To: design team
Subject: kick-off, hire robot for car doors

A rental firm wants a six-axis jointed-arm robot with a door gripper and a stand for one door. It hires such units to body shops for short runs, usually a few months. The units are craned on and off lorries, knocked about, and run two shifts in grinding dust by people who did not install them. Plan for 150 a year.

What it must do:
- Carry 60 kg at the tool flange, gripper included, with the load's centre up to 100 mm ahead of the flange and 100 mm off its axis.
- Reach 1.9 m from the turning axis to the flange, and swing through 270°.
- Move each of the three main axes at 70°/s or more.
- Handle a pressed door of 11.5 kg, about 1.5 m long and 0.7 m high. Its inner shelf has 10 mm gauge holes in one line: two 500 mm apart for handling, two 741 mm apart for resting. It must not drop the door if air or power fails.
- After a move, pick its first door without being taught again.

Limits:
- Floor frame, feet included: 1.4 × 2.6 m. It may be anchored.
- Complete unit with door: 1.6 t, for the customers' cranes.
- Hirers tear off loose cables and hoses, so there should be none outside the arm.
- Any motor changed on site within two hours, with hand tools.

Interfaces: flange to ISO 9409-1-125-6-M10; air at 6 bar, G1/2; 400 V mains through a control cabinet, which is a separate project. ISO 10218-1 applies.

Build cost should stay under €45,000 without the cabinet. We are a special-machine shop of welders, machinists and fitters. Tooling for the whole robot may cost €40,000, and the fitters can finish three robots a week.

**Design reasoning**

**What loads the arm**

The worst case is the arm stretched level. With 1,280 mm from shoulder to elbow, 650 mm to the wrist and 200 mm to the flange, and the elbow at its 10° limit, the flange reaches 1,923 + 200 = 2,123 mm. The load's centre lies up to 316 mm from the wrist, so 2.24 m out: 60 × 9.81 × 2.24 = 1,320 Nm at the shoulder. With the links I estimate 3,400 Nm, still to be tested. One 6 kW motor gives 19.1 × 219 × 0.84 = 3,510 Nm. About 100 Nm is left, and that margin decides most of the layout.

**Keeping weight off the shoulder**

| Choice | Rejected | Why it loses | Taken |
|---|---|---|---|
| Elbow drive | Motor at the elbow | 28.7 kg × 9.81 × 1.28 m = 360 Nm more | Motor behind the shoulder, ball screw and link |
| Roll drive | Motor at the elbow | 19.3 kg × 9.81 × 1.28 m = 240 Nm more | Motor on the shoulder axis, two belts in the arm |
| Balance | Counterweight for half the moment, 0.5 m behind | 1,700 / (9.81 × 0.5) = 350 kg; the unit reaches 1.72 t | None |
| Waist | Reducer on the axis | Must carry 2,800 Nm itself and lies in the cables' way | 700 Nm reducer, pinion and toothed slewing ring |
| Upper arm | One casting, 1.6 m long | Its pattern and cores eat the tooling money | Welded plate |
| Door stand | Free-standing | Must be taught again at each site | On the robot's own frame |

Beyond the elbow the housings are aluminium. One kilogram at the wrist costs 9.81 × 1.92 = 19 Nm at the shoulder, so iron there would soon use up the margin.

**Six axes, torque and speed**

| Axis | What the drive gives | Rated | The 60 kg needs | Speed |
|---|---|---|---|---|
| Waist | reducer 700 × 68/17 = 2,800 Nm | 2,800 | 301 kg m² × 3.9 rad/s² (90°/s in 0.4 s) = 1,170 Nm, plus the arm | 90°/s |
| Shoulder | 3,510 Nm; reducer 4,900 | 3,500 | 1,320; 3,400 with the links | 80°/s |
| Elbow | 13.5 kN × 0.169 m = 2,280 Nm | 2,000 | 589 N × 0.97 m = 570, plus the forearm | 80°/s |
| Roll | 4.8 × 120 × 0.75 = 430 Nm | 294 | 589 N × 0.316 m = 186, plus the wrist | 120°/s |
| Bend | 2.9 × 100 × 50/38 × 0.75 = 286 Nm; reducer 175 × 50/38 = 230 | 230 | 186, plus the wrist | 120°/s |
| Flange | 1.7 × 100 × 0.75 = 127 Nm | 125 | 589 N × 0.1 m = 59 | 150°/s |

Waist, shoulder and elbow use the same type of motor, brake and encoder. This helps the cost aim, and the hirer needs one spare for three axes.

**The elbow's screw and link**

The screw is 40 × 8. At 3,000 rpm the nut runs 400 mm/s, and on a 280 mm lever that is 82°/s. The carriage travels 429 mm; with its block, 118 mm long over the scrapers, it uses 547 mm of a 640 mm profile rail. At the shortest lever, 2,000 Nm takes 11.8 kN. Each of the link's two 25 mm stubs carries half: 5.9 kN × 11 mm / 1,534 mm³ = 42 MPa. The motor sits some 0.33 m behind the shoulder, where it takes about 90 Nm off the load.

**Shoulder, waist and base**

The arm hangs between two cast cheeks. On the right, the reducer's own bearings carry it. On the left, a cylindrical roller bearing lets it float, so weld and heat movement don't load the reducer. The reducer in the base slides 0.7 mm each way against a setting screw, so the pinion's mesh can be set with the turret on. With the arm over a corner of the base, the shoulder's 6,000 Nm peak pulls 6,000 / 1.2 = 5 kN on the M24 bolt at the opposite corner.

**Wrist**

The bend motor stays in the elbow housing and drives through the hollow roll tube; the flange motor lies inside the wrist. The final spur pair runs on fixed centres with 0.24 mm of backlash. At a 75 mm pitch radius that is up to 0.64 mm at the flange, and 2.4 mm at 750 mm from the bend axis.

**Holding the door**

A 40 mm cylinder clamps the window pillar with 750 N. Two 32 mm cylinders push pins into the shelf's holes with 480 N each. Every cylinder has a pilot check valve. The pins taper to 4 mm, so they catch a 10 mm hole up to 3 mm off. The spur pair's play takes 2.4 mm of that and the mitre gears' 0.04 / 44 × 38/50 × 750 = 0.5 mm. The 0.1 mm left is too little to count on, so the catch must be tried on doors. The door's centre is less than 1 m from the wrist, so it takes under 113 Nm of the bend axis. The gripper's own moment comes on top, and has to be worked out for roll, bend and flange from its mass and centre.

**Making 150 a year**

| Pieces | Material | Process and what it asks |
|---|---|---|
| Frame, base, stand | S235; waist stop S355 | Sawn box section and laser- or plasma-cut plate, welded; ring seat milled afterwards |
| Turret, upper arm, link | S355 | Laser-cut, welded; arm and turret seats milled after welding |
| Cheeks | Cast iron | Sand cast with at least 1.2° draft, milled on both sides |
| Screw housing | Ductile iron | Sand cast, turned |
| Elbow housing, fork, drive housings, motor covers | Aluminium A356 | Sand cast round cores, seats machined |
| Forearm block, neck, wrist body | Aluminium 6061-T6 | Machined from bar or block |
| Shafts, journals, tool flange | C45 | Turned |
| Waist pinion, bend gears, link stubs and pin | 16MnCr5 | Turned, gear teeth hobbed, case-hardened, ground seats |
| Hood and covers | DC01, 1.9 mm | Laser-cut, bent where needed |

The castings need seven patterns, at most €5,700 each within the tooling limit, less what the drilling jigs take. Dies for this many shapes don't fit that sum. Motors, reducers, slewing ring, screw, rail, bearings, belts and cylinders are bought.

**Cables and hoses**

Eight lines hang through the middle of the waist, clamped above and below so that they twist between. Five lines run to the elbow inside the upper arm, behind a partition that parts them from the belts. Roll and flange turn half a turn each way, which needs 750 and 800 mm of line, so two 900 mm loops hang outside there.

**Assembly and service**

1. Build base, turret and waist drive as one pedestal and bolt it to the frame.
2. Lower the upper arm between the cheeks and push the pivots in from outside.
3. Build the forearm on the bench, slide it in, then fit belts, link and covers.
4. Fit the gripper, then the stand, and set the stand's pins to the first door.

Three screws free a main motor's cover and four M12 the motor. Shoulder, elbow and roll motors unplug at a jaw coupling; the waist motor leaves by the rear hatch. The bend motor's pulley must come off before the motor. The flange motor is the slow one: gripper, tool flange and reducer come off first. The brake goes with the motor, so arm or forearm must be propped first. The unit needs adjustable props for this, secured at both ends. Their size for the full load, their lengths and their seats on arm, forearm and frame have still to be worked out; a locking pin would fit one pose only, which a dead motor can't drive to. Pairs of 6 mm gauge holes, one of them with a dowel in it, reset the three wrist axes. A main axis would also lose its zero with its motor, so there a loose 6 mm pin, 100 mm long, goes through one link into the next: through the turret's floor into the base with the waist at 0°, through the right cheek into the level arm, and through the arm into the elbow housing at 20°. This pin only sets the zero; it can't hold the arm.

**Check against the brief**

| Target | Verdict |
|---|---|
| 60 kg with that offset | To be tested; the estimate leaves 3% at the shoulder. The load alone puts 186 × 38/50 = 141 Nm on the bend's size 32 reducer, and the plain sort, as in the flange drive, is rated at 137 Nm. Neck and fork have no room for a larger one, so the bend has the high-torque sort of the same size, ordered for 175 Nm: 230 Nm at the bend, against 186 + 12 kg × 9.81 × 0.09 m = 197 with the wrist's own weight. Each kilogram that it weighs over the plain sort takes 9.81 × 1.7 m = 17 Nm off the shoulder's margin |
| Reach 1.9 m | Met, 2.12 m |
| Swing 270° | Met, 300° |
| 70°/s on main axes | Met, 80°/s at the slowest |
| Door interface; held without air or power | Holes met: pins for 10 mm holes, 500 and 741 mm apart; holding to be tested |
| No new teaching after a move | To be tested; absolute encoders without batteries, stand on the same frame |
| Frame 1.4 × 2.6 m | Met, 1.21 × 2.32 m |
| 1.6 t | Estimate 1.37 t; to be weighed |
| Craned, carried, knocked about | Not shown; lifting points on the frame, the pose for lifting and a transport lock for the arm have to be designed |
| No loose lines | Missed: loops at elbow, roll and wrist, leads to the shoulder, elbow and roll motors and to the terminal boxes, valves and transformer, and hoses along the gripper. Fixed leads and gripper hoses need sheet channels, whose runs and fixings have to be worked out; may the three loops stay, as hiding them means a new forearm? |
| Motor change in two hours | Missed until the props are worked out, as no motor that holds up the arm may come off without them; the time is then to be tested, and the flange motor is the doubtful one |
| Dust, two shifts | To be tested; gears are covered, and the hood is closed at the sides, as windows would let dust onto the ball screw and rail. Its front must stay open for the link, and bellows find no room there, so the nut has wipers and the rail's block scrapers; the small ball bearings are 6005-2RS, as the plain 6005 has no seals. The life of reducers, screw and belts has to be worked out from a working cycle |
| Flange, air, mains | Met: ISO flange, G1/2, 560 V drives for a cabinet on 400 V |
| ISO 10218-1 | To be tested; every motor has a brake; the shoulder's gives 46 × 219 = 10,000 Nm against the 3,400 needed, but that is twice the 4,900 Nm reducer's rating, the waist's gives 46 × 50 = 2,300 Nm on a 700 Nm reducer, and the roll's 14 × 120 = 1,680 Nm on a 294 Nm one. Before emergency stops are tested, the makers' shock limits must be shown to bear this, or brakes with fewer springs chosen |
| €45,000 and €40,000 tooling | Not costed; served by one motor type on three axes, welded plate and sand casting |
| 150 a year, three a week | To be tested; 150 / 3 = 50 weeks, which leaves two for holidays and stoppages, so the fitters' hours have to be planned first; served by bench-built groups |

Weak spots still open: the thin shoulder margin and the wrist's play. The links must be weighed, and lightened if they use up the margin; if the pins miss their holes, the spur gears must be paired by measured tooth thickness. Another is a roll brake that looks like the main ones but holds only 14 Nm, so the two must not be swapped. On the shoulder it gives 14 × 219 = 3,070 Nm and the stretched arm falls, so roll motor and brake have bolt circles of 209 and 122 mm, which fit no main axis with its 215 and 132 mm. The roll's drive housing is the same casting as the shoulder's, drilled to suit. Either housing still fits either pivot, so the fitters must stamp each with its axis and check that the longer motor sits on the right. This gripper can also strike the forearm's regulator or the upper arm near the ends of the bend range, and programs must keep clear; the control's limits must still be set to bar those poses.

**An arm that could still fall**

The model that follows has no props, no lifting points, no transport lock and no channels for fixed leads and gripper hoses. Release waits for all four, for the costing, sums and tests named above, for the control's limits that keep the gripper off the arm, and for the rental firm's answer on the loops.

design.py (build123d, millimetres) builds the pieces and their assembly, and ends with product, the parts list, where each made piece names the folder of its shop programs. Its other words: bodies: what moves as one, the first standing still; joins: how the copies of a body hold; joints: a tree, each at 0 in the pose drawn; loops: pins that close a linkage; couples: gears, screws, belts and cables; cables: drawn only; order: each copy with the way it comes from, and how far; show: about six seconds of the product at work; stands: false if it is held, hung or bolted down; mounted: what a wall, door or bench holds; yearly: how many are made in a year; spec: the ratings, loads, sizes and flows of such a product; drives: what moves each axis; tools: tool points with their payload; tolerances: datums, sizes and fits that matter, by piece. Part 1 of 6:

FILE: design.py
"""Six-axis jointed-arm robot for 60 kg, on its floor frame, with a door gripper and a door panel on its stand."""

import contextlib
import functools
import math
from collections import defaultdict

from build123d import *


# Axes. Each link has x across it, -y toward the hand and z up.
SHOULDER_Z, ARM_L, FOREARM_L, HAND_L = 1200, 1280, 650, 200
WAIST, LIFT, FLEX, BEND = -15, 30.5, 53.5, 110
WAIST_RANGE, LIFT_RANGE, FLEX_RANGE, ROLL_RANGE, BEND_RANGE, TWIST_RANGE = (-150, 150), (-30, 80), (10, 110), (-180, 180), (-112, 112), (-180, 180)

# Materials, stock plate and sheet, threads and fits
S235, S355, SHEET, C45, CASE_STEEL, SHAFT_STEEL = "mild steel S235", "structural steel S355", "steel DC01", "steel C45", "case-hardening steel 16MnCr5", "hardened shaft steel"
IRON, DUCTILE, CAST_AL, AL, RUBBER = "cast iron", "ductile iron", "aluminium A356", "aluminium 6061-T6", "rubber NBR"
T2, T3, T5, T6, T8, T10, T13, T16, T19, T25 = 1.9, 3.42, 4.76, 6.35, 7.94, 9.53, 12.7, 15.88, 19.05, 25.4
PITCH = {3: 0.5, 4: 0.7, 5: 0.8, 6: 1, 8: 1.25, 10: 1.5, 12: 1.75, 16: 2, 20: 2.5, 24: 3}
CLEAR = {3: 3.4, 4: 4.5, 5: 5.5, 6: 6.6, 8: 9, 10: 11, 12: 13.5, 16: 17.5, 24: 26}
CAP_HEAD = {3: 5.5, 4: 7, 5: 8.5, 6: 10, 8: 13, 10: 16, 12: 18, 16: 24}
HEX_KEY = {3: 2.5, 4: 3, 5: 4, 6: 5, 8: 6, 10: 8, 12: 10, 16: 14}
SUNK = 2.24  # ISO 10642 head, in diameters
PLAY, WIDE_PLAY = 0.04, 0.15  # off a pilot, and off a large one in a milled seat
TIGHT, SNUG, LIGHT = 0.04, 0.02, 0.01  # interference: a roller bearing in its bore (N7), a large bearing on its shaft (m5), a small one (k5)
SLIP = 0.03  # in the bore of a keyed hub (H7)
SHRINK = 0.08  # interference of a hub that goes on hot (H7/u6)
PINCH = 0.15  # the outer ring of a single crossed roller bearing stands so far out of its seat, so that its cover clamps it
BACKLASH = 0.02  # off each tooth where the mesh is set at assembly: the waist's gears and the wrist's mitres
SPUR_BACKLASH = 0.12  # off each tooth of the wrist's spur gears, which grow in the quench and run on fixed centres
SKIM = 1.5  # milled off a seat after welding
EDGE_BREAK = 0.3  # off the cut edges that a hand meets
DIAMOND_PLAY, DIAMOND_LAND = 0.03, 1.6  # the head of a diamond pin lets two dowel holes stray 0.07 in their distance
DRAFT = 1.2  # degrees, on castings
STOP_BUFFER, STOP_PAD = (63, 40), 64  # the buffers of shoulder and elbow give 14 mm

# Floor frame and door stand
RAIL_X, RAIL_W, RAIL_H, RAIL_Y = 400, 180, 60, (-1600, 710)
RAIL_TOP, RAIL_WALL = T19 + RAIL_H, 8
FEET = [(420, -1550), (455, -560), (455, 600)]
BEAM_Y, BEAM_W, BEAM_H = (-800, -480), 80, 60
POST_Y, POST, POST_TOP, BAR, BAR_Z = -1480, 40, 890, 35, 425
SOLE_Y, SOLE_W, BRACE_Y = (-1570, -1070), 70, -1130
SOLE_TOP, SOLE_SCREWS = RAIL_TOP + T10, (SOLE_Y[0] + 25, SOLE_Y[1] - 18)
BOX_AT, BOX_SIZE = (-10, -640), (250, 260, 315)  # the transformer
BOX_LEAD, LEAD_HOLE, GROMMET = (60, 210), 22, 12  # its cable, and the holes for grommets

# Base
BASE_X, BASE_Y, BASE_HEEL, BASE_TOP = 370, (-380, 520), 575, 440
BOLT_X, BOLT_Y = 425, (-325, 520)
BASE_LOW, BASE_UNDER = RAIL_TOP + T25 + T16, BASE_TOP - T19
SOCKET_Y, SOCKET_Z, AIR_Y = (20, 190), 265, 345
WALL_SCREWS, FRONT_SCREW = [(y, 405) for y in (*range(-310, 241, 110), 495)] + [(-95, 385), (190, 385)], (40, 140)
STOP_AT, STOP_R = -45, 405
DUCT_Y, DUCT, DUCT_GLAND_X = 455, (100, 70), 325
SENSOR, SENSOR_L, SENSOR_GAP, DOG_R, DOG_Z = 12, 35, 2, 367, 460  # inductive switches M12 x 1, set to half their reach
HATCH, HATCH_LAP = (320, 235), 20  # the waist drive comes out here

# Waist
WAIST_M, WAIST_PINION, WAIST_RING, WAIST_RATIO = 6, 17, 68, 50
WAIST_C = WAIST_M * (WAIST_RING - WAIST_PINION) / 2
SLEW_D, SLEW_RACE, SLEW_H, SLEW_STEP, SLEW_OUTER_PCD, SLEW_INNER_PCD, SLEW_N = 630, 540, 40, 10, 592, 480, 24
SLEW_SEAT, MESH_TRAVEL = 2, 0.7  # each ring is centred in a recess; the reducer slides so far each way to set the mesh
SLEW_Z = BASE_TOP - SLEW_SEAT
WAIST_CASE, WAIST_PILOT, WAIST_SHAFT, WAIST_KEY = 116, 130, 55, 16
WAIST_FLANGE, WAIST_PCD, WAIST_ANGLES = (310, 190, 22), 280, (16, 34)  # the reducer's screws stand outside the motor, so the mesh can be set with it in place
HARNESS_Y, HARNESS_R, HARNESS = -45, 30, (10, 12, 12, 9, 9, 8, 8, 7)  # eight lines in a ring
ROW_AT, ROW_PITCH, ROW_ORDER = (170, 225), 15, (4, 3, 5, 2, 6, 1, 7, 0)  # in the base they are clamped in a row, at that x and z, from below

# Turret
DRUM_R, FLOOR_Z, DECK_TOP, SKIRT_H, FLOOR_HOLE = 345, SLEW_Z + SLEW_STEP + SLEW_H - SLEW_SEAT, 680, 36, 410
DECK_RAW = DECK_TOP + SKIM  # between the cheeks
SHELL_Z = (FLOOR_Z + T19, DECK_RAW - T19)
WINDOWS, WINDOW_ANGLE, WINDOW_Z = (-25, 11, 47, 133, 169, 205), 24, (545, 630)
WEB_Y, WEB_TOP = -296, 830
LIFT_STOP, LIFT_STOP_AT = 84, (104, -78)  # at this lift the bulkhead meets two buffers, at that x and z of it
CHEEK_PAD, CHEEK_IN, CHEEK_WALL, CHEEK_OUT, CHEEK_FOOT = 157, 160, 176, 200, 248  # in x
CHEEK_R, RIB, POCKET_R, COLUMN_Y, SHELF_Z, FOOT_H = 106, 16, 7, -195, 1075, 28
LUG, LUG_R, LUG_BORE = (525, 842), 78, 56
CHEEK_BOLTS = [(x, way * y) for x, y in ((225, 165), (188, 225), (188, 38)) for way in (-1, 1)]
CHEEK_DOWELS = [(220, -95), (220, 95)]
CHEEK_CLAMPS = [(-240, 760), (-125, 1112), (330, 818), (370, 945)]  # holes that hold the casting on the mill
TURRET_BOX_AT = (40, 812)

# Motors, brakes and encoders
MOTOR_D, MOTOR_BODY, MOTOR_FLANGE, MOTOR_SPIGOT, MOTOR_PCD, MOTOR_TAIL, MOTOR_STEP = 250, 222, 14, 180, 215, 172, 14
MAIN_L, ROLL_L, SHAFT, COLLAR, MOTOR_SHAFT_L = 85, 50, 25, 11, 50
COVER_R, COVER_WALL, COVER_KNEE, COVER_L, COVER_END, FINS, FIN_R = 92, 12, 95, 140, 66, 24, 108
BRAKES = {"large": dict(d=148, l=64, shaft=25, key=8, pcd=132, screw=6, grip=80, encoder=(58, 38), stub=10, ears=76, small=4),
          "small": dict(d=46, l=28, shaft=8, key=2, pcd=38, screw=3, grip=35, encoder=(29, 20), stub=5, ears=37, small=3)}
BRAKES["roll"], ROLL_PCD = BRAKES["large"] | {"pcd": 122}, 209  # the roll's brake and motor have screw circles of their own, so that they fit no main axis
SERVOS = {"bend": dict(d=110, l=122, shaft=25, key=8, out=44, collar=COLLAR, spigot=60, pcd=90, screw=6),
          "twist": dict(d=70, l=85, shaft=14, key=5, out=28, collar=7.8, spigot=40, pcd=56, screw=5)}

# Shoulder, as distances from the middle plane
ARM_X = 150
ARM_IN = ARM_X - T10
ARM_SEAT, PAD_RIM = 137, 19  # pads inside the arm's sides are faced to this after welding, inside a raw rim
PIVOT_BORE, PIVOT_FLANGE, PIVOT_PCD, PIVOT_N, HOUSING_D, HOUSING_PCD, HOUSING_X, MOTOR_X = 130, 200, 176, 12, 156, 100, 260, 400
SLOT_X, SLOT_W, SLOT_CUTTER, SLOT_OFF = 335, 20, 125, 102
SHOULDER_RATIO, CASE_D, CASE_PCD, CASE_N, CASE_PILOT = 219, 325, 298, 16, 245
HUB_END, HUB_X, HUB_PILOT, HUB_D, HUB_PCD, HUB_BEARING, HUB_SEAL = 108, 120, 170, 220, 196, (100, 150, 24), (100, 130, 10)
BALL, INNER_BALL_X, OUTER_BALL_X = (25, 47, 12), 110, 254  # the ball bearing 6005
COUPLING_D, COUPLING_HUB, COUPLING_GAP = 55, 30, 18  # jaw coupling size 24
COUPLING_END = COLLAR + 2 * COUPLING_HUB + COUPLING_GAP  # from the motor's face
SENSOR_AT, SHORT_GAP = (-112, 918), 1  # the switch in each cheek reaches only twice this gap, so it sees its cam and not the boss on the arm

# Upper arm
ELBOW_R, SLOPE, BELLY_SLOPE, TOP_Z = 86, 7.5, 7, 255
TORQUE_TUBE, TORQUE_D = (-255, 136), 101.6
LAY, TENSIONERS, CAP_D = (-640, 72), [(-510, 19), (-972, 70)], 62
IDLERS = {"lay pulley": (LAY, (0, -0.45, -0.9)), "shoulder tensioner": (TENSIONERS[0], (0, 0.6, -0.8)), "elbow tensioner": (TENSIONERS[1], (0, 0, -1))}  # and the way that each comes from
PULLEY_Z, BELT_PITCH, BELT_W, PULLEY_L, PULLEY_HUB, ROLLER_D = 22, 10, 16, 21, 4, 56  # T10 belts
LAY_X = (85, 137)
GUARD_Y, GUARD_W, GUARD_DEEP, GUARD_BEND, GUARD_SCREWS = (-470, 70), 88, 70, 3, [(-190, 4), (-400, 10)]  # along the first belt
BOSS_D, ARM_RIB = 110, (160, -70, 30, 90)
BELLY, THROAT_R, THROAT_ARC, TAIL_L = (145, 662), 10, (-590, -243, -215), 98  # along the lower edge, from under the elbow; the cover's tail is bent down over the throat
TIE_Y, TIE_SUNK, PRONG_X = (55, 165, 265), 3, 94  # the tie's and the top's prongs run beside the elbow housing
# along the top edge, from above the shoulder, and square to it
PRONG_Y, TOP_Y, TOP_SUNK, BULKHEAD_Y = -1238, -1055, 15, 240
TOP_RAW = SKIM - TOP_SUNK  # beside the rail's seat
HOOD_H, HOOD_R, HOOD_LAP, HOOD_TIP, HOOD_BROW = 170, 16, 14, -885, -535
HOOD_SCREWS = (-790, -585, -380, -180, 20)
GUIDE_Y, GUIDE_PITCH, GUIDE_H, GUIDE_FLANGE, GUIDE_HOLES, CARRIAGE_H, CARRIAGE_X = (-680, -40), 80, 48, 18, (82, 62), 80, 52  # profile rail 35
SCREW_Z = GUIDE_H + CARRIAGE_H / 2 - TOP_SUNK
LEAD, SCREW_D, SCREW_END, NUT_D, NUT_Y, NUT_FLOAT = 8, 40, 850, 63, 110, 1
FLEX_STOPS, FLEX_STOP_X = (7.5, 112.5), 114  # at these angles of the elbow the carriage's striker meets its buffers
STRIKER_H = 96  # its edge passes over the limit switch at three times the switch's reach
BRACKET_Y, BRACKET_W, BRACKET_Z, GUSSET_X, BRACKET_FOOT, FOOT_PITCH = 244, 272, (-11, 164), 104, (57, 200), (38, 80)  # the ball screw's bracket
LINE_CLAMP_Y, ARM_LINES = (-455, -720), {"bend": (-42, 9), "air": (-28, 8), "twist": (-15, 8), "encoder": (-2, 7), "valves": (10, 5)}  # x and diameter
BELL_L, BELL_D, BELL_FLANGE, BELL_PCD, SCREW_BEARING, SCREW_SEAL, SLEEVE_L = 164, 110, 20, 150, (30, 62, 17.25), (40, 62, 7), 10
LINK_L, LINK_IN, LINK_RISE, LINK_DROP, EYE_R, PIN, NEEDLE = 950, 53, 82, 24, 30, 25, (25, 32, 20)
SWIVEL, DOUBLER_L = (25, 42, 20), 220  # the spherical plain bearing GE 25

# Elbow housing and forearm
FORE, HOUSING_Y, HOUSING_WALL, LEVER = 180, -200, 10, (232, 157)
BROW, SHIN, PORT, PORT_D = (-42, 210), (-160, 98), (-8, 140), 108
JOURNAL_X, JOURNAL_PILOT, JOURNAL_FLANGE, JOURNAL_PCD, ELBOW_BEARING = 64, 96, 130, 112, (65, 120, 23)
MITRE_CASE, MITRE_ROOM, JOURNAL_LIP, CASE_SCREWS = (124, 112), 100, 12, (100, 90)
ROLL_SEAL, STUB_SEAL, TUBE_SEAL, NEEDLE_SEAL = (48, 62, 8), (30, 42, 7), (25, 42, 7), (25, 32, 4)
O_RING, GROOVE_D, GROOVE_W, GROOVE_X, LEAD_IN = (90, 3), 91.3, 4.15, 55, 1.5  # on each journal, squeezed by 22%, with lead-ins of 30 degrees
CUP_D, CUP_PCD, CUP_BORE, CUP_SCREWS = 168, 136, 88, (50, 100, 155, 205, 260, 310)
ELBOW_MITRE = dict(m=2.5, z=36, face=15, back=JOURNAL_X)
PLATE_Y, BEND_MOTOR_Z, GUARD_GAP = 76, 130, 30
PLATE_SCREWS, PLATE_DOWELS, BELT_TRAVEL = (-25, 45, 110, 175), (10, 145), 2
JOINT_D, JOINT_Z, JOINT_RISE, JOINT_CLAMP_Z = 20, (28, 60, 90), 26.5, 44  # the twist cable's coupling behind the elbow
CORNER, ROLL_Y, SEAM_Y, NECK_Y = 74, -328, -353, -418
UNITS = {40: dict(d=170, flange=14, pcd=158, screw=6, body=140, depth=40, out=30, out_d=118, out_pcd=88, out_n=12, bore=46, tail=49, in_d=70, in_pcd=61, ratio=120),
         32: dict(d=142, flange=11, pcd=132, screw=5, body=115, depth=32.5, out=25, out_d=97, out_pcd=72, out_n=8, bore=36, tail=40.5, in_d=54, in_pcd=45, ratio=100)}
ROLL_TUBE, BEND_TUBE, CABLE_TUBE, TUBE_BUSH = (42, 30), (25, 15.4), (13, 11), (13.06, 15.02, 10)
FORE_BOX_AT = (-250, -1)
ZERO_PIN = 6  # a gauge across a pair of such holes sets the zero of roll, bend or twist
# On the main axes a pin goes through both links: at that x and y with the waist at 0, at that y and z from the shoulder with the arm level, and at that radius from the elbow with it at that angle
WAIST_ZERO, SHOULDER_ZERO, ELBOW_ZERO = (316, 61), (172, -95), (118, 20)

# Terminal boxes: high, long and deep
BOXES = {"turret": dict(size=(200, 280, 160), lid=30, feet=(130, 210), screw=6, board=(90, 180)),
         "forearm": dict(size=(118, 90, 58), lid=12, feet=(84, 40), screw=5, board=(64, 56))}
BOARD_AXES, BOARD_SENSORS = ("roll", "elbow", "bend", "shoulder"), ("lift low", "elbow straight", "elbow folded", "lift high")
TERMINALS = {"turret": {"supply": (36, 72, -90), "axes": (36, 50, -90), "signals": (36, -32, -90), "valves": (-36, -58, -90)}
             | {name: (-36, 73 - 20 * k, -90) for k, name in enumerate(BOARD_AXES)} | {name: (-36, -8 - 12.5 * k, -90) for k, name in enumerate(BOARD_SENSORS)},
             "forearm": {"supply": (-13, 22, 180), "signals": (12, 22, 180), "door": (26, -5, 90)} | {name: (14 * k - 16, -22, 0) for k, name in enumerate(("clamp 1", "clamp 2", "jaw"))}}  # first pin, and angle

# Fork and wrist
FORK_X, GAP_X, POCKET_X, NOSE_R, SADDLE_Y = 92, 57, 74, 85, -532
FORK_BOLTS, FORK_DOWELS = (42, 72), (76, 58)
SPUR_M, SPUR_PINION, SPUR_WHEEL, SPUR_W = 3, 38, 50, 16
CROSS_Y = -FOREARM_L + SPUR_M * (SPUR_PINION + SPUR_WHEEL) / 2
WRIST_MITRE, MITRE_SHAFT, HEXAGON = dict(m=4, z=22, face=20, back=54), 35, 30
WRIST_BEARING, WRIST_SEAT, WRIST_PCD, WRIST_PILOT, DRIFT_PCD = (70, 100, 13), 60, 52, 30, 92
WRIST_R, NECK_D, WRIST_FACE, WRIST_BORE, SPLINE_S, CLAMP_S = 72, 110, 84, 74, 96, 165  # along the flange axis, from the wrist's centre
SPLINE_W, SPLINE_PCD, SPLINE_N, GEAR_SET_L, GENERATOR_HUB, CUP_BOSS, TWIST_RATIO = 14, 100, 12, 44, 31.4, (52, 6.8), 100  # strain wave cup set size 32
TOOL_BEARING, TOOL_SEAT, HUB_TIP = (60, 90, 13), 140, 172
TOOL_PINCH = 0.03  # the tool flange seats on the hub's tip; its sleeve is faced to the measured bearing, and pinches the inner ring by so much
WRIST_SOCKET, SOCKET_WELL, SADDLE_R, SADDLE_Z, SADDLE_PITCH = (20, 1.5), (30, 12), 27, 5.5, 26  # the twist cable's socket and clamp on the left trunnion
TOOL_D, TOOL_PCD, TOOL_RECESS, TOOL_T = 160, 125, 80, 20  # ISO 9409-1-125-6-M10

# Gripper: z away from the flange, y toward the jaw
JAW_Z, JAW_Y, JAW_TRAVEL, CYLINDER_Y, CYLINDER = 116, 262, 50, (-120, 165), 54
HEEL, TUBE, KNEE, CROSS_TUBE = (-156, 116), 35, (235, -1410, 1276), (-330, 590, -1450, 930)  # the last two in the floor's frame
CLAMP_X, CLAMP_Y, CLAMP_TRAVEL = (-250, 250), -1555, 15
SHELF_TOP = CROSS_TUBE[3] - TUBE / 2
GAUGE_HOLE, PIN_BODY, REST_L, STAND_PIN_X = 10, 20, 66, RAIL_X - (POST + T19) / 2  # two gauge holes in the door's shelf for the clamps, two for the stand
PIN_SEAT = SHELF_TOP - PIN_BODY

# Door panel
DOOR_T = 1.5
DOOR_SECTION = [(-1588, 1088), (-1600, 1062), (-1604, 918), (-1611, 905), (-1610, 880), (-1604, 782), (-1598, 772), (-1593, 725), (-1585, 712), (-1577, 668), (-1580, 656), (-1562, 625)]
DOOR_OUTLINE = [(-760, 1088), (-732, 930), (-668, 918), (-650, 668), (-545, 625), (640, 625), (682, 708), (752, 900), (712, 912), (712, 1088)]
DOOR_HOLES = [(-530, 803, 105, 80), (596, 790, 125, 80), (605, 661, 60, 18)]
DOOR_FRAME, DOOR_LIGHT = [(400, 1080), (478, 1120, 90), (590, 1305, 160), (765, 1315, 45), (785, 1080)], [(515, 1102, 6), (612, 1272, 130), (735, 1280, 20), (750, 1102, 6)]




def frame(origin, z, x=None):
    return Location(Plane(origin, x, z))


def polar(r, angle):
    return r * math.cos(math.radians(angle)), r * math.sin(math.radians(angle))


def point(place, x=0, y=0, z=0):
    return (place * Pos(x, y, z)).position


def heading(place, x=0, y=0, z=1):
    return point(place, x, y, z) - place.position


X, Y, Z = Vector(1, 0, 0), Vector(0, 1, 0), Vector(0, 0, 1)
FLOOR = Location()
TURRET = Rot(0, 0, WAIST)
SHOULDER = TURRET * Pos(0, 0, SHOULDER_Z)
ARM = SHOULDER * Rot(-LIFT, 0, 0)
TOP_EDGE = Pos(0, 0, TOP_Z) * Rot(SLOPE, 0, 0)  # in the arm
LOW_EDGE = Pos(0, -ARM_L, 0) * Rot(BELLY_SLOPE, 0, 0) * Pos(0, 0, -ELBOW_R)
TOP = ARM * TOP_EDGE
ELBOW = ARM * Pos(0, -ARM_L, 0)
FOREARM = ELBOW * Rot(FLEX, 0, 0)
WRIST = FOREARM * Pos(0, -FOREARM_L, 0) * Rot(BEND, 0, 0)
HAND = WRIST * frame((0, 0, 0), -Y, X)  # z along the flange axis
GRIPPER = HAND * Pos(0, 0, HAND_L)


def across(side, x=0, y=0, z=0):
    """A place x from the middle plane that looks outward; side 1 is the right, -1 the left."""
    return frame((side * x, y, z), X * side, -Z)


def along(y, x=0, z=0, way=-1):
    """A place that looks along the link, toward the hand (-1) or back (1)."""
    return frame((x, y, z), Y * way, X)


def radial(angle, r, z):
    """A place on a round piece that looks away from its axis."""
    return Rot(0, 0, angle) * across(1, r, 0, z)


def flipped(place):
    return place * Rot(180, 0, 0)


def carriage_y(flex):
    """Where the link's rear pin stands on the top edge, at that angle of the elbow."""
    pin = point(TOP_EDGE.inverse() * Pos(0, -ARM_L, 0) * Rot(flex, 0, 0), 0, *LEVER)
    return pin.Y + math.sqrt(LINK_L ** 2 - (pin.Z - SCREW_Z) ** 2)


CARRIAGE = TOP * Pos(0, carriage_y(FLEX), SCREW_Z)
LEVER_PIN = point(CARRIAGE.inverse() * FOREARM, 0, *LEVER)
LINK = CARRIAGE * Rot(math.degrees(math.atan2(-LEVER_PIN.Z, -LEVER_PIN.Y)), 0, 0)


# Features that many pieces have. A hole's place looks out of the metal, as its screw does.

UP, DOWN = (Align.CENTER, Align.CENTER, Align.MIN), (Align.CENTER, Align.CENTER, Align.MAX)
NOTES = []


def piece(build):
    """Builds a piece once, and keeps with it its drilled holes, its turned section and its flat outline."""

    @functools.cache
    @functools.wraps(build)
    def built(*sizes):
        NOTES.append({"holes": []})
        part = build(*sizes)
        vars(part).update(NOTES.pop())
        return part

    return built


def circle_of(n, pcd, on=FLOOR, start=0):
    return [on * Pos(*polar(pcd / 2, start + 360 * k / n)) for k in range(n)]


def corners(w, h, on=FLOOR):
    return [on * Pos(a * w / 2, b * h / 2) for a in (-1, 1) for b in (-1, 1)]


def bore(places, d, depth):
    with Locations(*places):
        Cylinder(d / 2, depth, align=DOWN, mode=Mode.SUBTRACT)


def note(places, **hole):
    NOTES[-1]["holes"] += [hole | {"at": tuple(p.position), "along": tuple(-heading(p))} for p in places]


def drilled(places, d, depth):
    bore(places, d, depth + 1)
    note(places, d=d, depth=depth + 1)


def cleared(places, m, depth):
    drilled(places, CLEAR[m], depth)


def sunk(places, m, depth):
    bore(places, CLEAR[m], depth + 1)
    with Locations(*[p * Pos(0, 0, 1) for p in places]):
        Cone(m / 2, SUNK * m / 2 + 1, (SUNK - 1) * m / 2 + 1, align=DOWN, mode=Mode.SUBTRACT)
    note(places, d=CLEAR[m], depth=depth + 1, countersink=round(SUNK * m, 2))


def tapped(places, m, depth, through=False, pitch=None):
    p = pitch or PITCH[m]
    core, thread = round(m - p + 0.01, 1 if m <= 20 else 0), depth + 2 * p * through
    bore(places, m, depth + through)
    if not through:
        bore(places, core, depth + 3 * p)
    note(places, d=core, depth=thread + (2 if through else 3) * p, tap=m, tap_depth=thread, length=depth, **({"pitch": p} if pitch else {}))


def reamed(places, d, depth):
    bore(places, d, depth + 1)
    note(places, d=round(d - (0.2 if d <= 13 else 0.5), 1), depth=depth + 1, ream=d)


def lead_in(places, d):
    """It eases an O-ring into a bore."""
    with Locations(*places):
        Cone(d / 2, d / 2 + LEAD_IN * math.tan(math.radians(30)), LEAD_IN, align=DOWN, mode=Mode.SUBTRACT)


def grease_ways(places, depth, thread=7):
    """Each takes a nipple or a screw M6."""
    bore(places, 6, thread)
    bore(places, 5, depth + 1)
    note(places, d=5, depth=depth + 1, tap=6, tap_depth=thread, length=thread)


def steps(start, *stages):
    """One side of a half section: each stage is (diameter, up to z), or (diameter, z, diameter there) for a cone."""
    line = []
    for d, z, *end in stages:
        line += [(d / 2, start), ((end or [d])[0] / 2, z)]
        start = z
    return [p for k, p in enumerate(line) if p not in line[:k]]


def turned(outside, inside=None, edge=0.5):
    """Revolves a half section about z; its square outer edges are chamfered, as lead-ins."""
    ring = outside + (inside or [(0, outside[0][1]), (0, outside[-1][1])])[::-1]
    section = []
    for before, here, after in zip(ring[-1:] + ring, ring, ring[1:] + ring[:1]):
        a, b = Vector(before) - Vector(here), Vector(after) - Vector(here)
        square = edge and here[0] and abs(a.dot(b)) < 1e-9 and b.cross(a).Z > 0 and min(a.length, b.length) > 2.2 * edge
        section += [tuple(round(c, 3) for c in Vector(here) + way.normalized() * edge)[:2] for way in (a, b)] if square else [here]
    revolve(Plane.XZ * outline(section), Axis.Z)
    NOTES[-1].setdefault("profile", section)


def outline(points):
    """A face through (u, v) or (u, v, corner radius)."""
    turn = sum(a[0] * b[1] - b[0] * a[1] for a, b in zip(points, points[1:] + points[:1]))
    face = Face(Wire.make_polygon([p[:2] for p in points[::1 if turn > 0 else -1]]))
    for u, v, *radius in points:
        if radius:
            face = face.fillet_2d(radius[0], [min(face.vertices(), key=lambda c: math.dist((c.X, c.Y), (u, v)))])
    return face


def sheet(flat, thickness, on=FLOOR, broken=False):
    """A plate with that outline, lying on the place; broken, if a hand meets its edges and it is too large to tumble."""
    plate = extrude(on * flat.face(), thickness, dir=heading(on))
    if broken:
        break_edges(plate.faces() - plate.faces().filter_by(Plane(on)))
    NOTES[-1].update(flat=flat, thickness=thickness, lies=Plane(on))


def break_edges(cut_faces):
    """Chamfers the edges in which these cut faces meet the sides of the stock. It is done by hand, before painting."""
    edges = [edge for face in cut_faces for edge in face.edges()]
    chamfer([edge for edge in edges if edges.count(edge) == 1], EDGE_BREAK)


def narrow_faces(part, wall):
    """The cut faces of a thin-walled piece."""
    return [face for face in part.faces() if face.area < 0.6 * wall * sum(edge.length for edge in face.edges())]


def side_plane(x):
    return frame((x, 0, 0), X, Y)


def block(x, y, z, mode=Mode.ADD):
    with Locations((sum(x) / 2, sum(y) / 2, sum(z) / 2)):
        Box(abs(x[1] - x[0]), abs(y[1] - y[0]), abs(z[1] - z[0]), mode=mode)


def post(place, d, length, mode=Mode.ADD):
    with Locations(place):
        Cylinder(d / 2, length, align=UP, mode=mode)


KEYS = {2: (1.2, 1), 5: (3, 2.3), 8: (4, 3.3), 16: (6, 4.3)}  # DIN 6885: width, depth in shaft and hub


def key_seat(d, w, start, length, depth=None):
    """A round-ended keyway on the +x side of a shaft."""
    floor = d / 2 - (depth or KEYS[w][0])
    with Locations(frame((floor, 0, start + length / 2), X, Z)):
        add(Solid.extrude(slot(length, w), (0, 0, w)), mode=Mode.SUBTRACT)
    NOTES[-1].setdefault("keyways", []).append((d, floor, w, start, length))


def slot(length, w):
    a, r = (length - w) / 2, w / 2
    return Face(Wire([Edge.make_line((-a, -r), (a, -r)), Edge.make_three_point_arc((a, -r), (a + r, 0), (a, r)), Edge.make_line((a, r), (-a, r)), Edge.make_three_point_arc((-a, r), (-a - r, 0), (-a, -r))]))


def fitted_key(d, w, start, end):
    """The key that a bought shaft comes with."""
    block((0, d / 2 + KEYS[w][1] - 0.3), (-w / 2, w / 2), (start, end))


def hub_keyway(d, w, start, end):
    block((0, d / 2 + KEYS[w][1]), (-w / 2, w / 2), (start, end), Mode.SUBTRACT)


def hexagon(flats):
    return outline([polar(flats / math.sqrt(3), 60 * k) for k in range(6)])


def cut_hexagon(start, end):
    """The end of a shaft whose torque is too much for a key."""
    extrude(Pos(0, 0, start) * Face(Wire.make_circle(0.7 * HEXAGON), [hexagon(HEXAGON).outer_wire()]), end - start, dir=Z, mode=Mode.SUBTRACT)
    NOTES[-1]["hexagon"] = (start, end)


def tooth_gap(m, z, backlash, depth=1.25, height=1.1):
    """One flank of the gap between two teeth, as (radius, angle from the gap's middle): five points of the fillet that a hob leaves, and four more of the involute."""
    pitch, corner, pressure = m * z / 2, 0.2 * m, math.radians(20)
    sunk_in, half = depth * m - corner, math.pi * m / 4 + backlash / 2
    involute = lambda r: math.tan(a := math.acos(min(1, pitch * math.cos(pressure) / r))) - a
    flank = []
    for slope in map(math.radians, (90, 55, 36, 26, 20)):
        rolled_by = sunk_in / math.tan(slope)
        u, v = rolled_by + corner * math.cos(slope), pitch - sunk_in - corner * math.sin(slope)
        flank.append((math.hypot(u, v), math.atan2(u, v) + (half - sunk_in * math.tan(pressure) - corner / math.cos(pressure) - rolled_by) / pitch))
    return flank + [(r, half / pitch - involute(pitch) + involute(r)) for r in ((flank[-1][0] + 2 * pitch) / 3, pitch + 0.1 * m, pitch + 0.6 * m, pitch + height * m)]


def gear_face(m, z, backlash=BACKLASH, **form):
    """The outline of a spur gear, its first gap on +x."""
    flank, edges = tooth_gap(m, z, backlash, **form), []
    for k in range(z):
        on = lambda r, angle: (r * math.cos(angle + math.tau * k / z), r * math.sin(angle + math.tau * k / z))
        down, up = [on(r, -angle) for r, angle in flank[::-1]], [on(r, angle) for r, angle in flank]
        arcs = lambda points: [Edge.make_three_point_arc(*points[n:n + 3]) for n in range(0, len(points) - 1, 2)]
        edges += [*arcs(down), Edge.make_line(down[-1], up[0]), *arcs(up), Edge.make_line(up[-1], on(flank[-1][0], math.tau / z - flank[-1][1]))]
    return Face(Wire(edges))


def cut_teeth(m, z, start, end, backlash=BACKLASH):
    extrude(Pos(0, 0, start) * Face(Wire.make_circle(m * z), [gear_face(m, z, backlash).outer_wire()]), end - start, dir=Z, mode=Mode.SUBTRACT)
    NOTES[-1]["teeth"] = (m, z, start, end, backlash)


def box_tube(w, h, wall, length, start=(0, 0), end=(0, 0), r=None):
    """Box section along z, its ends cut at (mitre, bevel)."""
    r = r or 1.5 * wall
    with Locations((0, 0, -w - h)):
        add(Solid.extrude(Face(rounded_box(w, h, r).outer_wire(), [rounded_box(w - 2 * wall, h - 2 * wall, r - wall).outer_wire()]), (0, 0, length + 2 * (w + h))))
    for z, (mitre, bevel), keep in ((0, start, Keep.TOP), (length, end, Keep.BOTTOM)):
        split(bisect_by=Plane((0, 0, z), z_dir=(-math.tan(math.radians(mitre)), -math.tan(math.radians(bevel)), 1)), keep=keep)
    NOTES[-1]["sawn"] = ({"type": "box", "w": w, "h": h, "wall": wall, "r": r}, length, start, end)


def tube_ends(tube):
    return [face for face in tube.faces() if face.inner_wires()]


def rounded_box(w, h, r, at=(0, 0)):
    return outline([(at[0] + a * w / 2, at[1] + b * h / 2, r) for a, b in ((-1, -1), (1, -1), (1, 1), (-1, 1))])


def round_tube(d, wall, length):
    turned(steps(0, (d, length)), steps(0, (d - 2 * wall, length)), edge=0)
    NOTES[-1]["sawn"] = ({"type": "tube", "d": d, "wall": wall}, length, (0, 0), (0, 0))


def hull(*circles):
    """The outline of a band round circles (u, v, radius), taken anticlockwise; a negative radius is passed on its other side."""
    runs = tangents(circles)
    edges = []
    for (u, v, r), (_, arrive), (leave, reach) in zip(circles, runs[-1:] + runs, runs):
        if r:
            centre = Vector(u, v)
            a, b = (math.atan2((p - centre).Y, (p - centre).X) for p in (arrive, leave))
            half = math.copysign((math.copysign(1, r) * (b - a)) % math.tau, r) / 2
            edges.append(Edge.make_three_point_arc(arrive, centre + Vector(math.cos(a + half), math.sin(a + half)) * abs(r), leave))
        edges.append(Edge.make_line(leave, reach))
    return Face(Wire(edges))


def tangents(circles):
    runs = []
    for (u, v, r), (p, q, s) in zip(circles, [*circles[1:], circles[0]]):
        angle = math.atan2(q - v, p - u) - math.acos((r - s) / math.hypot(p - u, q - v))
        out = Vector(math.cos(angle), math.sin(angle))
        runs.append((Vector(u, v) + out * r, Vector(p, q) + out * s))
    return runs


def drafted(face, start, end, draft=DRAFT):
    """A side outline drawn from x = start to x = end, growing smaller as it goes."""
    way = math.copysign(1, end - start)
    flat = side_plane(start) * face
    return Solid.extrude_taper(flat if flat.normal_at().X * way > 0 else -flat, X * (end - start), draft)


def round_floored(pocket, radius):
    """A pocket that opens toward +x, with a fillet round its floor."""
    return pocket.fillet(radius, pocket.faces().sort_by(Axis.X)[0].edges())


def round_face(u, v, r):
    return Face(Wire.make_circle(r, Plane((u, v, 0))))


# Floor frame and door stand


@piece
def make_rail():
    with BuildPart() as rail:
        box_tube(RAIL_W, RAIL_H, RAIL_WALL, RAIL_Y[1] - RAIL_Y[0])
        break_edges(tube_ends(rail))
        for x in (-1, 1):
            drilled([along(RAIL_H / 2, x * (BOLT_X - RAIL_X), y - RAIL_Y[0], 1) for y in BOLT_Y], 25, RAIL_WALL)  # room for the base's bolts
        tapped([along(RAIL_H / 2, 0, y - RAIL_Y[0], 1) for y in SOLE_SCREWS], 8, RAIL_WALL, through=True)
    return rail.part


@piece
def make_foot_plate():
    with BuildPart() as foot:
        with BuildSketch(mode=Mode.PRIVATE) as flat:
            RectangleRounded(300, 110, 6)
            with Locations((115, 0)):
                Circle(11, mode=Mode.SUBTRACT)  # floor anchor M20
        sheet(flat.sketch, T19)
    return foot.part


@piece
def make_rail_pad():
    with BuildPart() as pad:
        sheet(rounded_box(130, 110, 6), T25)
        tapped([Pos(BOLT_X - RAIL_X, 0, T25)], 24, T25, through=True)
    return pad.part


BEAM_L = 2 * RAIL_X + 60
BOX_SCREWS = [(BOX_AT[0] + x, y) for x in (-95, 95) for y in BEAM_Y]


@piece
def make_cross_beam():
    with BuildPart() as beam:
        box_tube(BEAM_W, BEAM_H, RAIL_WALL, BEAM_L, start=(0, 35), end=(0, -35))
        tapped([along(BEAM_H / 2, 0, BEAM_L / 2 + x, 1) for x, _ in BOX_SCREWS[::2]], 8, RAIL_WALL, through=True)
    return beam.part


@piece
def make_stand_sole():
    with BuildPart() as sole:
        with BuildSketch(mode=Mode.PRIVATE) as flat:
            add(rounded_box(SOLE_W, SOLE_Y[1] - SOLE_Y[0], 5, (0, sum(SOLE_Y) / 2 - POST_Y)))
            with Locations(*[(0, y - POST_Y) for y in SOLE_SCREWS]):
                Circle(CLEAR[8] / 2 + 0.5, mode=Mode.SUBTRACT)
        sheet(flat.sketch, T10, broken=True)
    return sole.part


STAND_ARM_SCREWS = (POST_TOP - 15, POST_TOP - 65)


@piece
def make_stand_post():
    with BuildPart() as upright:
        box_tube(POST, POST, 3, POST_TOP - SOLE_TOP)
        break_edges(tube_ends(upright))
        cleared([across(1, POST / 2, 0, z - SOLE_TOP) for z in STAND_ARM_SCREWS], 8, POST)
    return upright.part


@piece
def make_stand_bar():
    with BuildPart() as bar:
        box_tube(BAR, BAR, 3, 2 * RAIL_X - POST)
    return bar.part


BRACE_RUN = BRACE_Y - POST_Y - POST / 2  # at 45 degrees


@piece
def make_stand_brace():
    with BuildPart() as brace:
        box_tube(BAR, BAR, 3, round(BRACE_RUN * math.sqrt(2), 3), start=(0, 45), end=(0, -45))
    return brace.part


REST_Z = DOOR_SECTION[-1][1]


@piece
def make_door_rest():
    with BuildPart() as rest:
        sheet(rounded_box(BAR, REST_L, 3, (0, -REST_L / 2)), T6)
    return rest.part


@piece
def make_door_heel():
    """The door's bottom flange slides down its ramp and stands against it."""
    back = POST_Y - POST / 2
    with BuildPart() as heel:
        sheet(outline([(back, 0), (DOOR_INNER + 2, 0), (DOOR_INNER + 2, 8), (back - 8, 60), (back, 60)]), T6, side_plane(-T6 / 2))
    return heel.part


@piece
def make_stand_arm():
    """It holds a pin up into the door's inner shelf."""
    back, low = POST_Y + POST / 2, STAND_ARM_SCREWS[1] - 15
    with BuildPart() as arm:
        sheet(outline([(back, PIN_SEAT), (CLAMP_Y - 12, PIN_SEAT), (CLAMP_Y - 12, PIN_SEAT - 20), (CLAMP_Y + 20, PIN_SEAT - 20, 10), (back - POST, low), (back, low)]), T19, side_plane(-T19 / 2))
        tapped([across(1, T19 / 2, POST_Y, z) for z in STAND_ARM_SCREWS], 8, T19, through=True)
        cleared([Pos(0, CLAMP_Y, PIN_SEAT)], 8, 20)
    return arm.part


@piece
def make_locating_pin():
    """Its shoulder bears on the door's shelf, and its nose centres a gauge hole."""
    with BuildPart() as pin:
        turned(steps(0, (18, PIN_BODY), (GAUGE_HOLE - 0.3, PIN_BODY + 4), (GAUGE_HOLE - 0.3, PIN_BODY + 11, 4)))
        tapped([flipped(FLOOR)], 8, 12)
    return pin.part


# Base


def base_wall():
    return outline([(BASE_Y[0], BASE_LOW), (BASE_HEEL, BASE_LOW), (BASE_Y[1], BASE_UNDER), (BASE_Y[0], BASE_UNDER)])


SOCKETS = [across(1, BASE_X, y, SOCKET_Z) for y in SOCKET_Y]
SOCKET_D, SOCKET_HOLES, G12 = 51, 49.2, (20.955, 1.814)  # box receptacle MIL-DTL-5015 size 36


@piece
def make_base_right_wall():
    with BuildPart() as wall:
        with BuildSketch(mode=Mode.PRIVATE) as flat:
            add(base_wall())
            with Locations(*[(y, SOCKET_Z) for y in SOCKET_Y]):
                Circle(SOCKET_D / 2 + 0.5, mode=Mode.SUBTRACT)
        sheet(flat.sketch, T13, side_plane(BASE_X - T13), broken=True)
        tapped([p for socket in SOCKETS for p in corners(SOCKET_HOLES, SOCKET_HOLES, socket)], 4, T13, through=True)
        tapped([across(1, BASE_X, *at) for at in WALL_SCREWS], 8, T13, through=True)
        tapped([across(1, BASE_X, AIR_Y, SOCKET_Z)], G12[0], T13, through=True, pitch=G12[1])  # G1/2
    return wall.part


@piece
def make_base_left_wall():
    with BuildPart() as wall:
        sheet(base_wall(), T13, side_plane(-BASE_X), broken=True)
    return wall.part


def end_wall(height):
    return outline([(x * (BASE_X - T13), z) for x, z in ((-1, 0), (1, 0), (1, height), (-1, height))])


@piece
def make_base_front_wall():
    with BuildPart() as wall:
        sheet(end_wall(BASE_UNDER - BASE_LOW) - round_face(BOX_LEAD[0], BOX_LEAD[1] - BASE_LOW, LEAD_HOLE / 2), T13, broken=True)
        tapped([Pos(FRONT_SCREW[0], FRONT_SCREW[1] - BASE_LOW, T13)], 8, T13, through=True)
    return wall.part


HATCH_SCREWS = [(way * (HATCH[0] + HATCH_LAP) / 2, y) for way in (-1, 1) for y in (20, 130, 240)]


@piece
def make_base_rear_wall():
    with BuildPart() as wall:
        sheet(end_wall(298) - rounded_box(HATCH[0], 2 * HATCH[1], 20), T13, broken=True)
        tapped([flipped(Pos(*at)) for at in HATCH_SCREWS], 5, T13, through=True)
    return wall.part


@piece
def make_base_hatch():
    high = HATCH[1] + HATCH_LAP
    with BuildPart() as hatch:
        with BuildSketch(mode=Mode.PRIVATE) as flat:
            add(rounded_box(HATCH[0] + 2 * HATCH_LAP, high, 5, (0, high / 2)))
            with Locations(*[(x, HATCH[1] / 2) for x in range(-135, 136, 30)]):
                SlotOverall(190, 10, rotation=90, mode=Mode.SUBTRACT)  # air for the waist motor
            with Locations(*HATCH_SCREWS):
                Circle(CLEAR[5] / 2 + 0.5, mode=Mode.SUBTRACT)
        sheet(flat.sketch, T2, Pos(0, 0, -T2))
    return hatch.part


@piece
def make_base_foot():
    with BuildPart() as foot:
        with BuildSketch(mode=Mode.PRIVATE) as flat:
            add(rounded_box(135, 110, 8, (-27.5, 0)))
            Circle(CLEAR[24] / 2, mode=Mode.SUBTRACT)
        sheet(flat.sketch, T16)
    return foot.part


WAIST_DRIVE = Pos(0, WAIST_C, BASE_UNDER)
EARTH = flipped(Pos(300, 230, BASE_UNDER))
SLEW_OUTER_SCREWS = circle_of(SLEW_N, SLEW_OUTER_PCD, flipped(Pos(0, 0, BASE_UNDER)), 7.5)
WAIST_SENSORS = [Pos(*polar(DOG_R, STOP_AT + way * (180 - WAIST_RANGE[1] - 2)), BASE_TOP) for way in (-1, 1)]
SLEW_RECESS, FLOOR_RECESS = (SLEW_RACE - 6, SLEW_D + WIDE_PLAY), SLEW_RACE - 0.1 + WIDE_PLAY
SETTING_SCREW = along(MOTOR_D / 2, 0, -25, 1)  # on the reducer's case; it draws the pinion into mesh
BASE_DRAINS = [(x, y) for x in (-160, 160) for y in (-60, 160)]  # they also hold the plate on the mill


def waist_screws(on):
    return [on * Pos(*polar(WAIST_PCD / 2, middle + way * angle)) for middle in (0, 180) for angle in WAIST_ANGLES for way in (-1, 1)]


@piece
def make_base_top():
    with BuildPart() as top:
        with BuildSketch(mode=Mode.PRIVATE) as flat:
            add(rounded_box(2 * BASE_X + 8, BASE_Y[1] - BASE_Y[0] + 8, 5, (0, sum(BASE_Y) / 2)))
            with Locations((0, HARNESS_Y)):
                Circle(55, mode=Mode.SUBTRACT)
            with Locations((0, WAIST_C)):
                Circle(WAIST_PILOT / 2 - 1.5, mode=Mode.SUBTRACT)
        sheet(flat.sketch, T19, Pos(0, 0, BASE_UNDER))
        extrude(WAIST_DRIVE * Rot(0, 0, 90) * slot(WAIST_PILOT + 2 * MESH_TRAVEL, WAIST_PILOT), T19, dir=Z, mode=Mode.SUBTRACT)
        extrude(Pos(0, 0, SLEW_Z) * (round_face(0, 0, SLEW_RECESS[1] / 2) - round_face(0, 0, SLEW_RECESS[0] / 2)), SLEW_SEAT, dir=Z, mode=Mode.SUBTRACT)
        tapped(waist_screws(flipped(WAIST_DRIVE)), 12, T19, through=True)
        tapped([EARTH], 6, 12)
        cleared(SLEW_OUTER_SCREWS, 12, T19)
        tapped(WAIST_SENSORS, SENSOR, T19, through=True, pitch=1)
        drilled([Pos(x, y, BASE_TOP) for x, y in BASE_DRAINS], 9, T19)
        reamed([Pos(*WAIST_ZERO, BASE_TOP)], ZERO_PIN, 12)
    return top.part


@piece
def make_setting_lug():
    with BuildPart() as lug:
        sheet(outline([(-22, -25), (22, -25), (22, 20, 8), (-22, 20, 8)]), T19)
        cleared([Pos(0, 0, T19)], 12, T19)
    return lug.part


ROW_CLAMP = frame((ROW_AT[0], HARNESS_Y + 12, ROW_AT[1]), -Y, Z)
ROW_PLACES = {line: ROW_PITCH * (k - (len(HARNESS) - 1) / 2) for k, line in enumerate(ROW_ORDER)}
ROW_SCREWS = [Pos(way * ROW_PITCH * (len(HARNESS) + 1) / 2) for way in (-1, 1)]


@piece
def make_harness_hanger():
    """It holds the lines fast in the base, so that the waist's twist doesn't reach the sockets."""
    low, top = ROW_SCREWS[0].position.X - 12, BASE_UNDER - ROW_AT[1]
    with BuildPart() as hanger:
        sheet(outline([(low, -15, 6), (top, -30), (top, 30), (low, 15, 6)]), T13, Pos(0, 0, -T13))
        tapped(ROW_SCREWS, 6, T13, through=True)
    return hanger.part

@piece
def make_harness_clamp():
    end = ROW_SCREWS[1].position.X + 8
    with BuildPart() as clamp:
        block((-end, end), (-10, 10), (0, 24))
        for line, x in ROW_PLACES.items():
            bore([along(-10, x, 12)], HARNESS[line], 20)
        bore([p * Pos(0, 0, 24) for p in ROW_SCREWS], CLEAR[6], 24)
    return clamp.part


@piece
def make_base_duct():
    with BuildPart() as duct:
        box_tube(*DUCT, 4, 2 * BASE_X - 20)
        break_edges(tube_ends(duct))
        tapped([across(-1, DUCT[0] / 2, 0, DUCT_GLAND_X + BASE_X - 10)], 20, 4, through=True, pitch=1.5)
    return duct.part


STOP_HOLE = Pos(DOG_R + 10 - STOP_R, 85)


@piece
def make_waist_stop():
    with BuildPart() as stop:
        sheet(outline([(-45, 0), (55, 0), (10, 125, 8), (-45, 125, 8)]), T19, Pos(0, 0, -T19 / 2))
        tapped([STOP_HOLE * Pos(0, 0, T19 / 2)], 8, T19, through=True)
    return stop.part


# Waist


@piece
def make_slewing_ring_outer():
    with BuildPart() as ring:
        turned(steps(0, (SLEW_D, SLEW_H)), steps(0, (SLEW_RACE, 17), (SLEW_RACE + 16, 29), (SLEW_RACE, SLEW_H)), edge=1)
        tapped(circle_of(SLEW_N, SLEW_OUTER_PCD, flipped(FLOOR), 7.5), 12, 24)
    return ring.part


SLEW_INNER_SCREWS = circle_of(SLEW_N, SLEW_INNER_PCD, flipped(Pos(0, 0, SLEW_STEP + 13)), 7.5)


@piece
def make_slewing_ring_inner():
    top = SLEW_STEP + SLEW_H
    with BuildPart() as ring:
        turned(steps(SLEW_STEP, (SLEW_RACE - 0.1, 17.05), (SLEW_RACE + 15.9, 28.95), (SLEW_RACE - 0.1, top)), steps(SLEW_STEP, (WAIST_M * (WAIST_RING - 1.4), top)), edge=0)
        extrude(Rot(0, 0, 180 / WAIST_RING - WAIST) * gear_face(WAIST_M, WAIST_RING, -BACKLASH, depth=1.1, height=1.25), top, dir=Z, mode=Mode.SUBTRACT)
        bore(SLEW_INNER_SCREWS, CLEAR[12], SLEW_H)
        bore([flipped(p) for p in SLEW_INNER_SCREWS], 20, 13)
    return ring.part


PINION_Z = T19 - SLEW_SEAT + SLEW_STEP - 1


@piece
def make_waist_reducer_case():
    d, w, thickness = WAIST_FLANGE
    with BuildPart() as case:
        turned(steps(-WAIST_CASE, (MOTOR_D, 0), (WAIST_PILOT - PLAY, 10)), steps(-WAIST_CASE, (MOTOR_SPIGOT, 5 - WAIST_CASE), (45.1, -80), (150, -20), (70.1, 10)), edge=1)
        extrude((round_face(0, 0, d / 2) & rounded_box(2 * d, w, 1)) - round_face(0, 0, MOTOR_D / 2 - 5), thickness, dir=-Z)
        bore(waist_screws(FLOOR), CLEAR[12], thickness)
        tapped(circle_of(4, MOTOR_PCD, flipped(Pos(0, 0, -WAIST_CASE)), 45), 12, 24)
        tapped([SETTING_SCREW], 12, 22)
    return case.part


@piece
def make_waist_reducer_output():
    with BuildPart() as output:
        turned(steps(-49.5, (148, -20.05), (70, PINION_Z), (WAIST_SHAFT + SHRINK, PINION_Z + SLEW_H - 0.2)))
        post(Pos(0, 0, -49.5), 60.1, 15, Mode.SUBTRACT)
        fitted_key(WAIST_SHAFT, WAIST_KEY, PINION_Z, PINION_Z + SLEW_H - 3)
        tapped([Pos(0, 0, PINION_Z + SLEW_H - 0.2)], 12, 28)
    return output.part


@piece
def make_waist_reducer_input():
    mouth = COLLAR + 1 - WAIST_CASE
    with BuildPart() as eccentric:
        turned(steps(mouth, (45, -79.95), (148, -49.55), (60, -35)), steps(mouth, (SHAFT + SLIP, -35)))
        hub_keyway(SHAFT, 8, mouth, -60)
    return eccentric.part


@piece
def make_waist_pinion():
    with BuildPart() as pinion:
        turned(steps(0, (WAIST_M * (WAIST_PINION + 2), SLEW_H)), steps(0, (WAIST_SHAFT, SLEW_H)), edge=1)
        cut_teeth(WAIST_M, WAIST_PINION, 0, SLEW_H)
        hub_keyway(WAIST_SHAFT, WAIST_KEY, 0, SLEW_H)
    return pinion.part


# Turret


DECK_SEAT_X = CHEEK_PAD - 1


def cheek_places(places, z):
    return [Pos(side * x, y, z) for side in (1, -1) for x, y in places]


@piece
def make_turret_floor():
    with BuildPart() as floor:
        with BuildSketch(mode=Mode.PRIVATE) as flat:
            Circle(DRUM_R + 2)
            Circle(FLOOR_HOLE / 2, mode=Mode.SUBTRACT)
            with Locations(*[p for p in cheek_places(CHEEK_BOLTS, 0) if p.position.length > 220]):
                Circle(14, mode=Mode.SUBTRACT)  # way to the cheeks' screws
        sheet(flat.sketch, T19)
        bore([flipped(FLOOR)], FLOOR_RECESS, SLEW_SEAT)
        tapped(circle_of(SLEW_N, SLEW_INNER_PCD, flipped(Pos(0, 0, SLEW_SEAT)), 7.5), 12, T19 - SLEW_SEAT, through=True)
        drilled(circle_of(4, 640, Pos(0, 0, T19)), 9, T19)  # drains, which also hold the plate on the mill
        reamed([Pos(*WAIST_ZERO, T19)], ZERO_PIN, T19)  # within reach of a window in the shell
    return floor.part


@piece
def make_gear_guard():
    """It covers the waist's pinion and ring."""
    with BuildPart() as guard:
        with BuildSketch(mode=Mode.PRIVATE) as flat:
            Circle(220)
            Circle(90, mode=Mode.SUBTRACT)
            with Locations(*[p for p in cheek_places(CHEEK_BOLTS, 0) if p.position.length < 220]):
                Circle(14, mode=Mode.SUBTRACT)  # way to the cheeks' screws, and for grease on the teeth
        sheet(flat.sketch, T5)
    return guard.part


SEAM = 0.2  # degrees that a rolled ring stands open for its weld


def rolled(radius, thickness, height, windows=()):
    """A ring rolled from strip, its seam at the back; windows are (middle, angle, from z, to z)."""
    section = lambda r0, r1, z0, z1: Plane.XZ * outline([(r0, z0), (r1, z0), (r1, z1), (r0, z1)])
    add(Rot(0, 0, 90 + SEAM / 2) * Solid.revolve(section(radius - thickness, radius, 0, height), 360 - SEAM, Axis.Z))
    for middle, angle, z0, z1 in windows:
        add(Rot(0, 0, middle - angle / 2) * Solid.revolve(section(radius - 2 * thickness, radius + thickness, z0, z1), angle, Axis.Z), mode=Mode.SUBTRACT)
    NOTES[-1]["rolled"] = (radius, thickness, height, windows)


@piece
def make_turret_shell():
    height = SHELL_Z[1] - SHELL_Z[0]
    with BuildPart() as shell:
        rolled(DRUM_R, T10, height, [(middle, WINDOW_ANGLE, *(z - SHELL_Z[0] for z in WINDOW_Z)) for middle in WINDOWS])
        break_edges([face for face in shell.faces() if all(1 < corner.Z < height - 1 for corner in face.vertices())])  # round the windows
    return shell.part


@piece
def make_turret_skirt():
    with BuildPart() as skirt:
        rolled(DRUM_R - 2, T5, SKIRT_H)
        drilled([radial(angle, DRUM_R - 2, SKIRT_H / 2) for angle in range(-70, 290, 90)], 12, T5)  # for the grease gun
    return skirt.part


@piece
def make_turret_deck():
    with BuildPart() as deck:
        with BuildSketch(mode=Mode.PRIVATE) as flat:
            Circle(DRUM_R + 1)
            Circle(125, mode=Mode.SUBTRACT)  # way for the harness
        sheet(flat.sketch, T19)
        for side in (1, -1):
            block((side * DECK_SEAT_X, side * 2 * DRUM_R), (-DRUM_R, DRUM_R), (T19 - SKIM, T19), Mode.SUBTRACT)  # the cheeks' seats
        cleared(cheek_places(CHEEK_BOLTS, T19 - SKIM), 16, T19 - SKIM)
        reamed(cheek_places(CHEEK_DOWELS, T19 - SKIM), 12, T19 - SKIM)
        drilled(corners(140, 420, Pos(0, 0, T19)), 9, T19)  # they hold the plate on the mill
        tapped([Pos(0, y, T19) for y in STRAP_SCREWS], 6, T19, through=True)
    return deck.part


STRAP_SCREWS, HARNESS_AT = (-138, 138), [polar(HARNESS_R, 360 * k / len(HARNESS)) for k in range(len(HARNESS))]


@piece
def make_harness_strap():
    with BuildPart() as strap:
        with BuildSketch(mode=Mode.PRIVATE) as flat:
            RectangleRounded(110, 300, 10)
            Circle(HARNESS_R + 12, mode=Mode.SUBTRACT)
            with Locations(*[(0, y) for y in STRAP_SCREWS]):
                Circle(CLEAR[6] / 2 + 0.5, mode=Mode.SUBTRACT)
        sheet(flat.sketch, T5)
    return strap.part


@piece
def make_harness_grip():
    """It carries the lines that hang in the waist. Each goes through the middle with its plug on, and snaps sideways into its hole."""
    with BuildPart() as grip:
        with BuildSketch(mode=Mode.PRIVATE) as flat:
            Circle(HARNESS_R + 23)
            Circle(HARNESS_R - 12, mode=Mode.SUBTRACT)
            for at, d in zip(HARNESS_AT, HARNESS):
                add([round_face(*at, d / 2 - 0.3), hull((0, 0, d / 4), (*at, d / 4))], mode=Mode.SUBTRACT)
        sheet(flat.sketch, 5)
    return grip.part


BUMPER = (2 * ARM_X + 6, 44, 36)
BUMPER_SCREWS = (-90, 90)


@piece
def make_turret_web():
    with BuildPart() as web:
        sheet(outline([(-ARM_X - 4, 0), (ARM_X + 4, 0), (ARM_X + 4, WEB_TOP - DECK_RAW), (-ARM_X - 4, WEB_TOP - DECK_RAW)]), T19, Pos(0, 0, -T19 / 2), broken=True)
        tapped([along(WEB_TOP - DECK_RAW, x, 0, 1) for x in BUMPER_SCREWS], 8, 16)
    return web.part


def lift_stop(side):
    """The back of the pad under an upper buffer, in the turret."""
    return Pos(0, 0, SHOULDER_Z) * Rot(-LIFT_STOP, 0, 0) * TOP_EDGE * along(BULKHEAD_END + STOP_BUFFER[1] + T13, side * LIFT_STOP_AT[0], LIFT_STOP_AT[1])


@piece
def make_stop_post():
    top = [tuple(point(lift_stop(0), 0, way * STOP_PAD / 2))[1:] for way in (1, -1)]
    with BuildPart() as upright:
        sheet(outline([(200, DECK_RAW), (320, DECK_RAW), *top]), T19, side_plane(-T19 / 2))
    return upright.part


@piece
def make_stop_pad():
    with BuildPart() as pad:
        sheet(rounded_box(STOP_PAD, STOP_PAD, 16), T13)
        tapped([Pos(0, 0, T13)], 10, T13, through=True)
    return pad.part


@piece
def make_waist_dog():
    with BuildPart() as dog:
        sheet(outline([(DRUM_R + 2, DOG_Z), (DOG_R + 25, DOG_Z), (DOG_R + 25, DOG_Z + 82, 5), (DRUM_R, DOG_Z + 82), (DRUM_R, SHELL_Z[0] + 2), (DRUM_R + 2, SHELL_Z[0] + 2)]), T19, Pos(0, 0, -T19 / 2))
    return dog.part


BOX_PADS = [tuple(p.position)[1:] for p in corners(*BOXES["turret"]["feet"], across(1, 0, *TURRET_BOX_AT))]
CHEEK_WINDOW, CABLE_WINDOW = [(-150, 935), (255, 935), (215, 1052), (-150, 1052)], (40, 770, 150, 64)
CHEEK_PADS = [(0, SHOULDER_Z, CHEEK_R - 3), (*LUG, LUG_R - 12), (-240, 715, 22)]  # on its inner face
SHOULDER_SENSORS = {side: across(side, CHEEK_WALL, *SENSOR_AT) for side in (1, -1)}
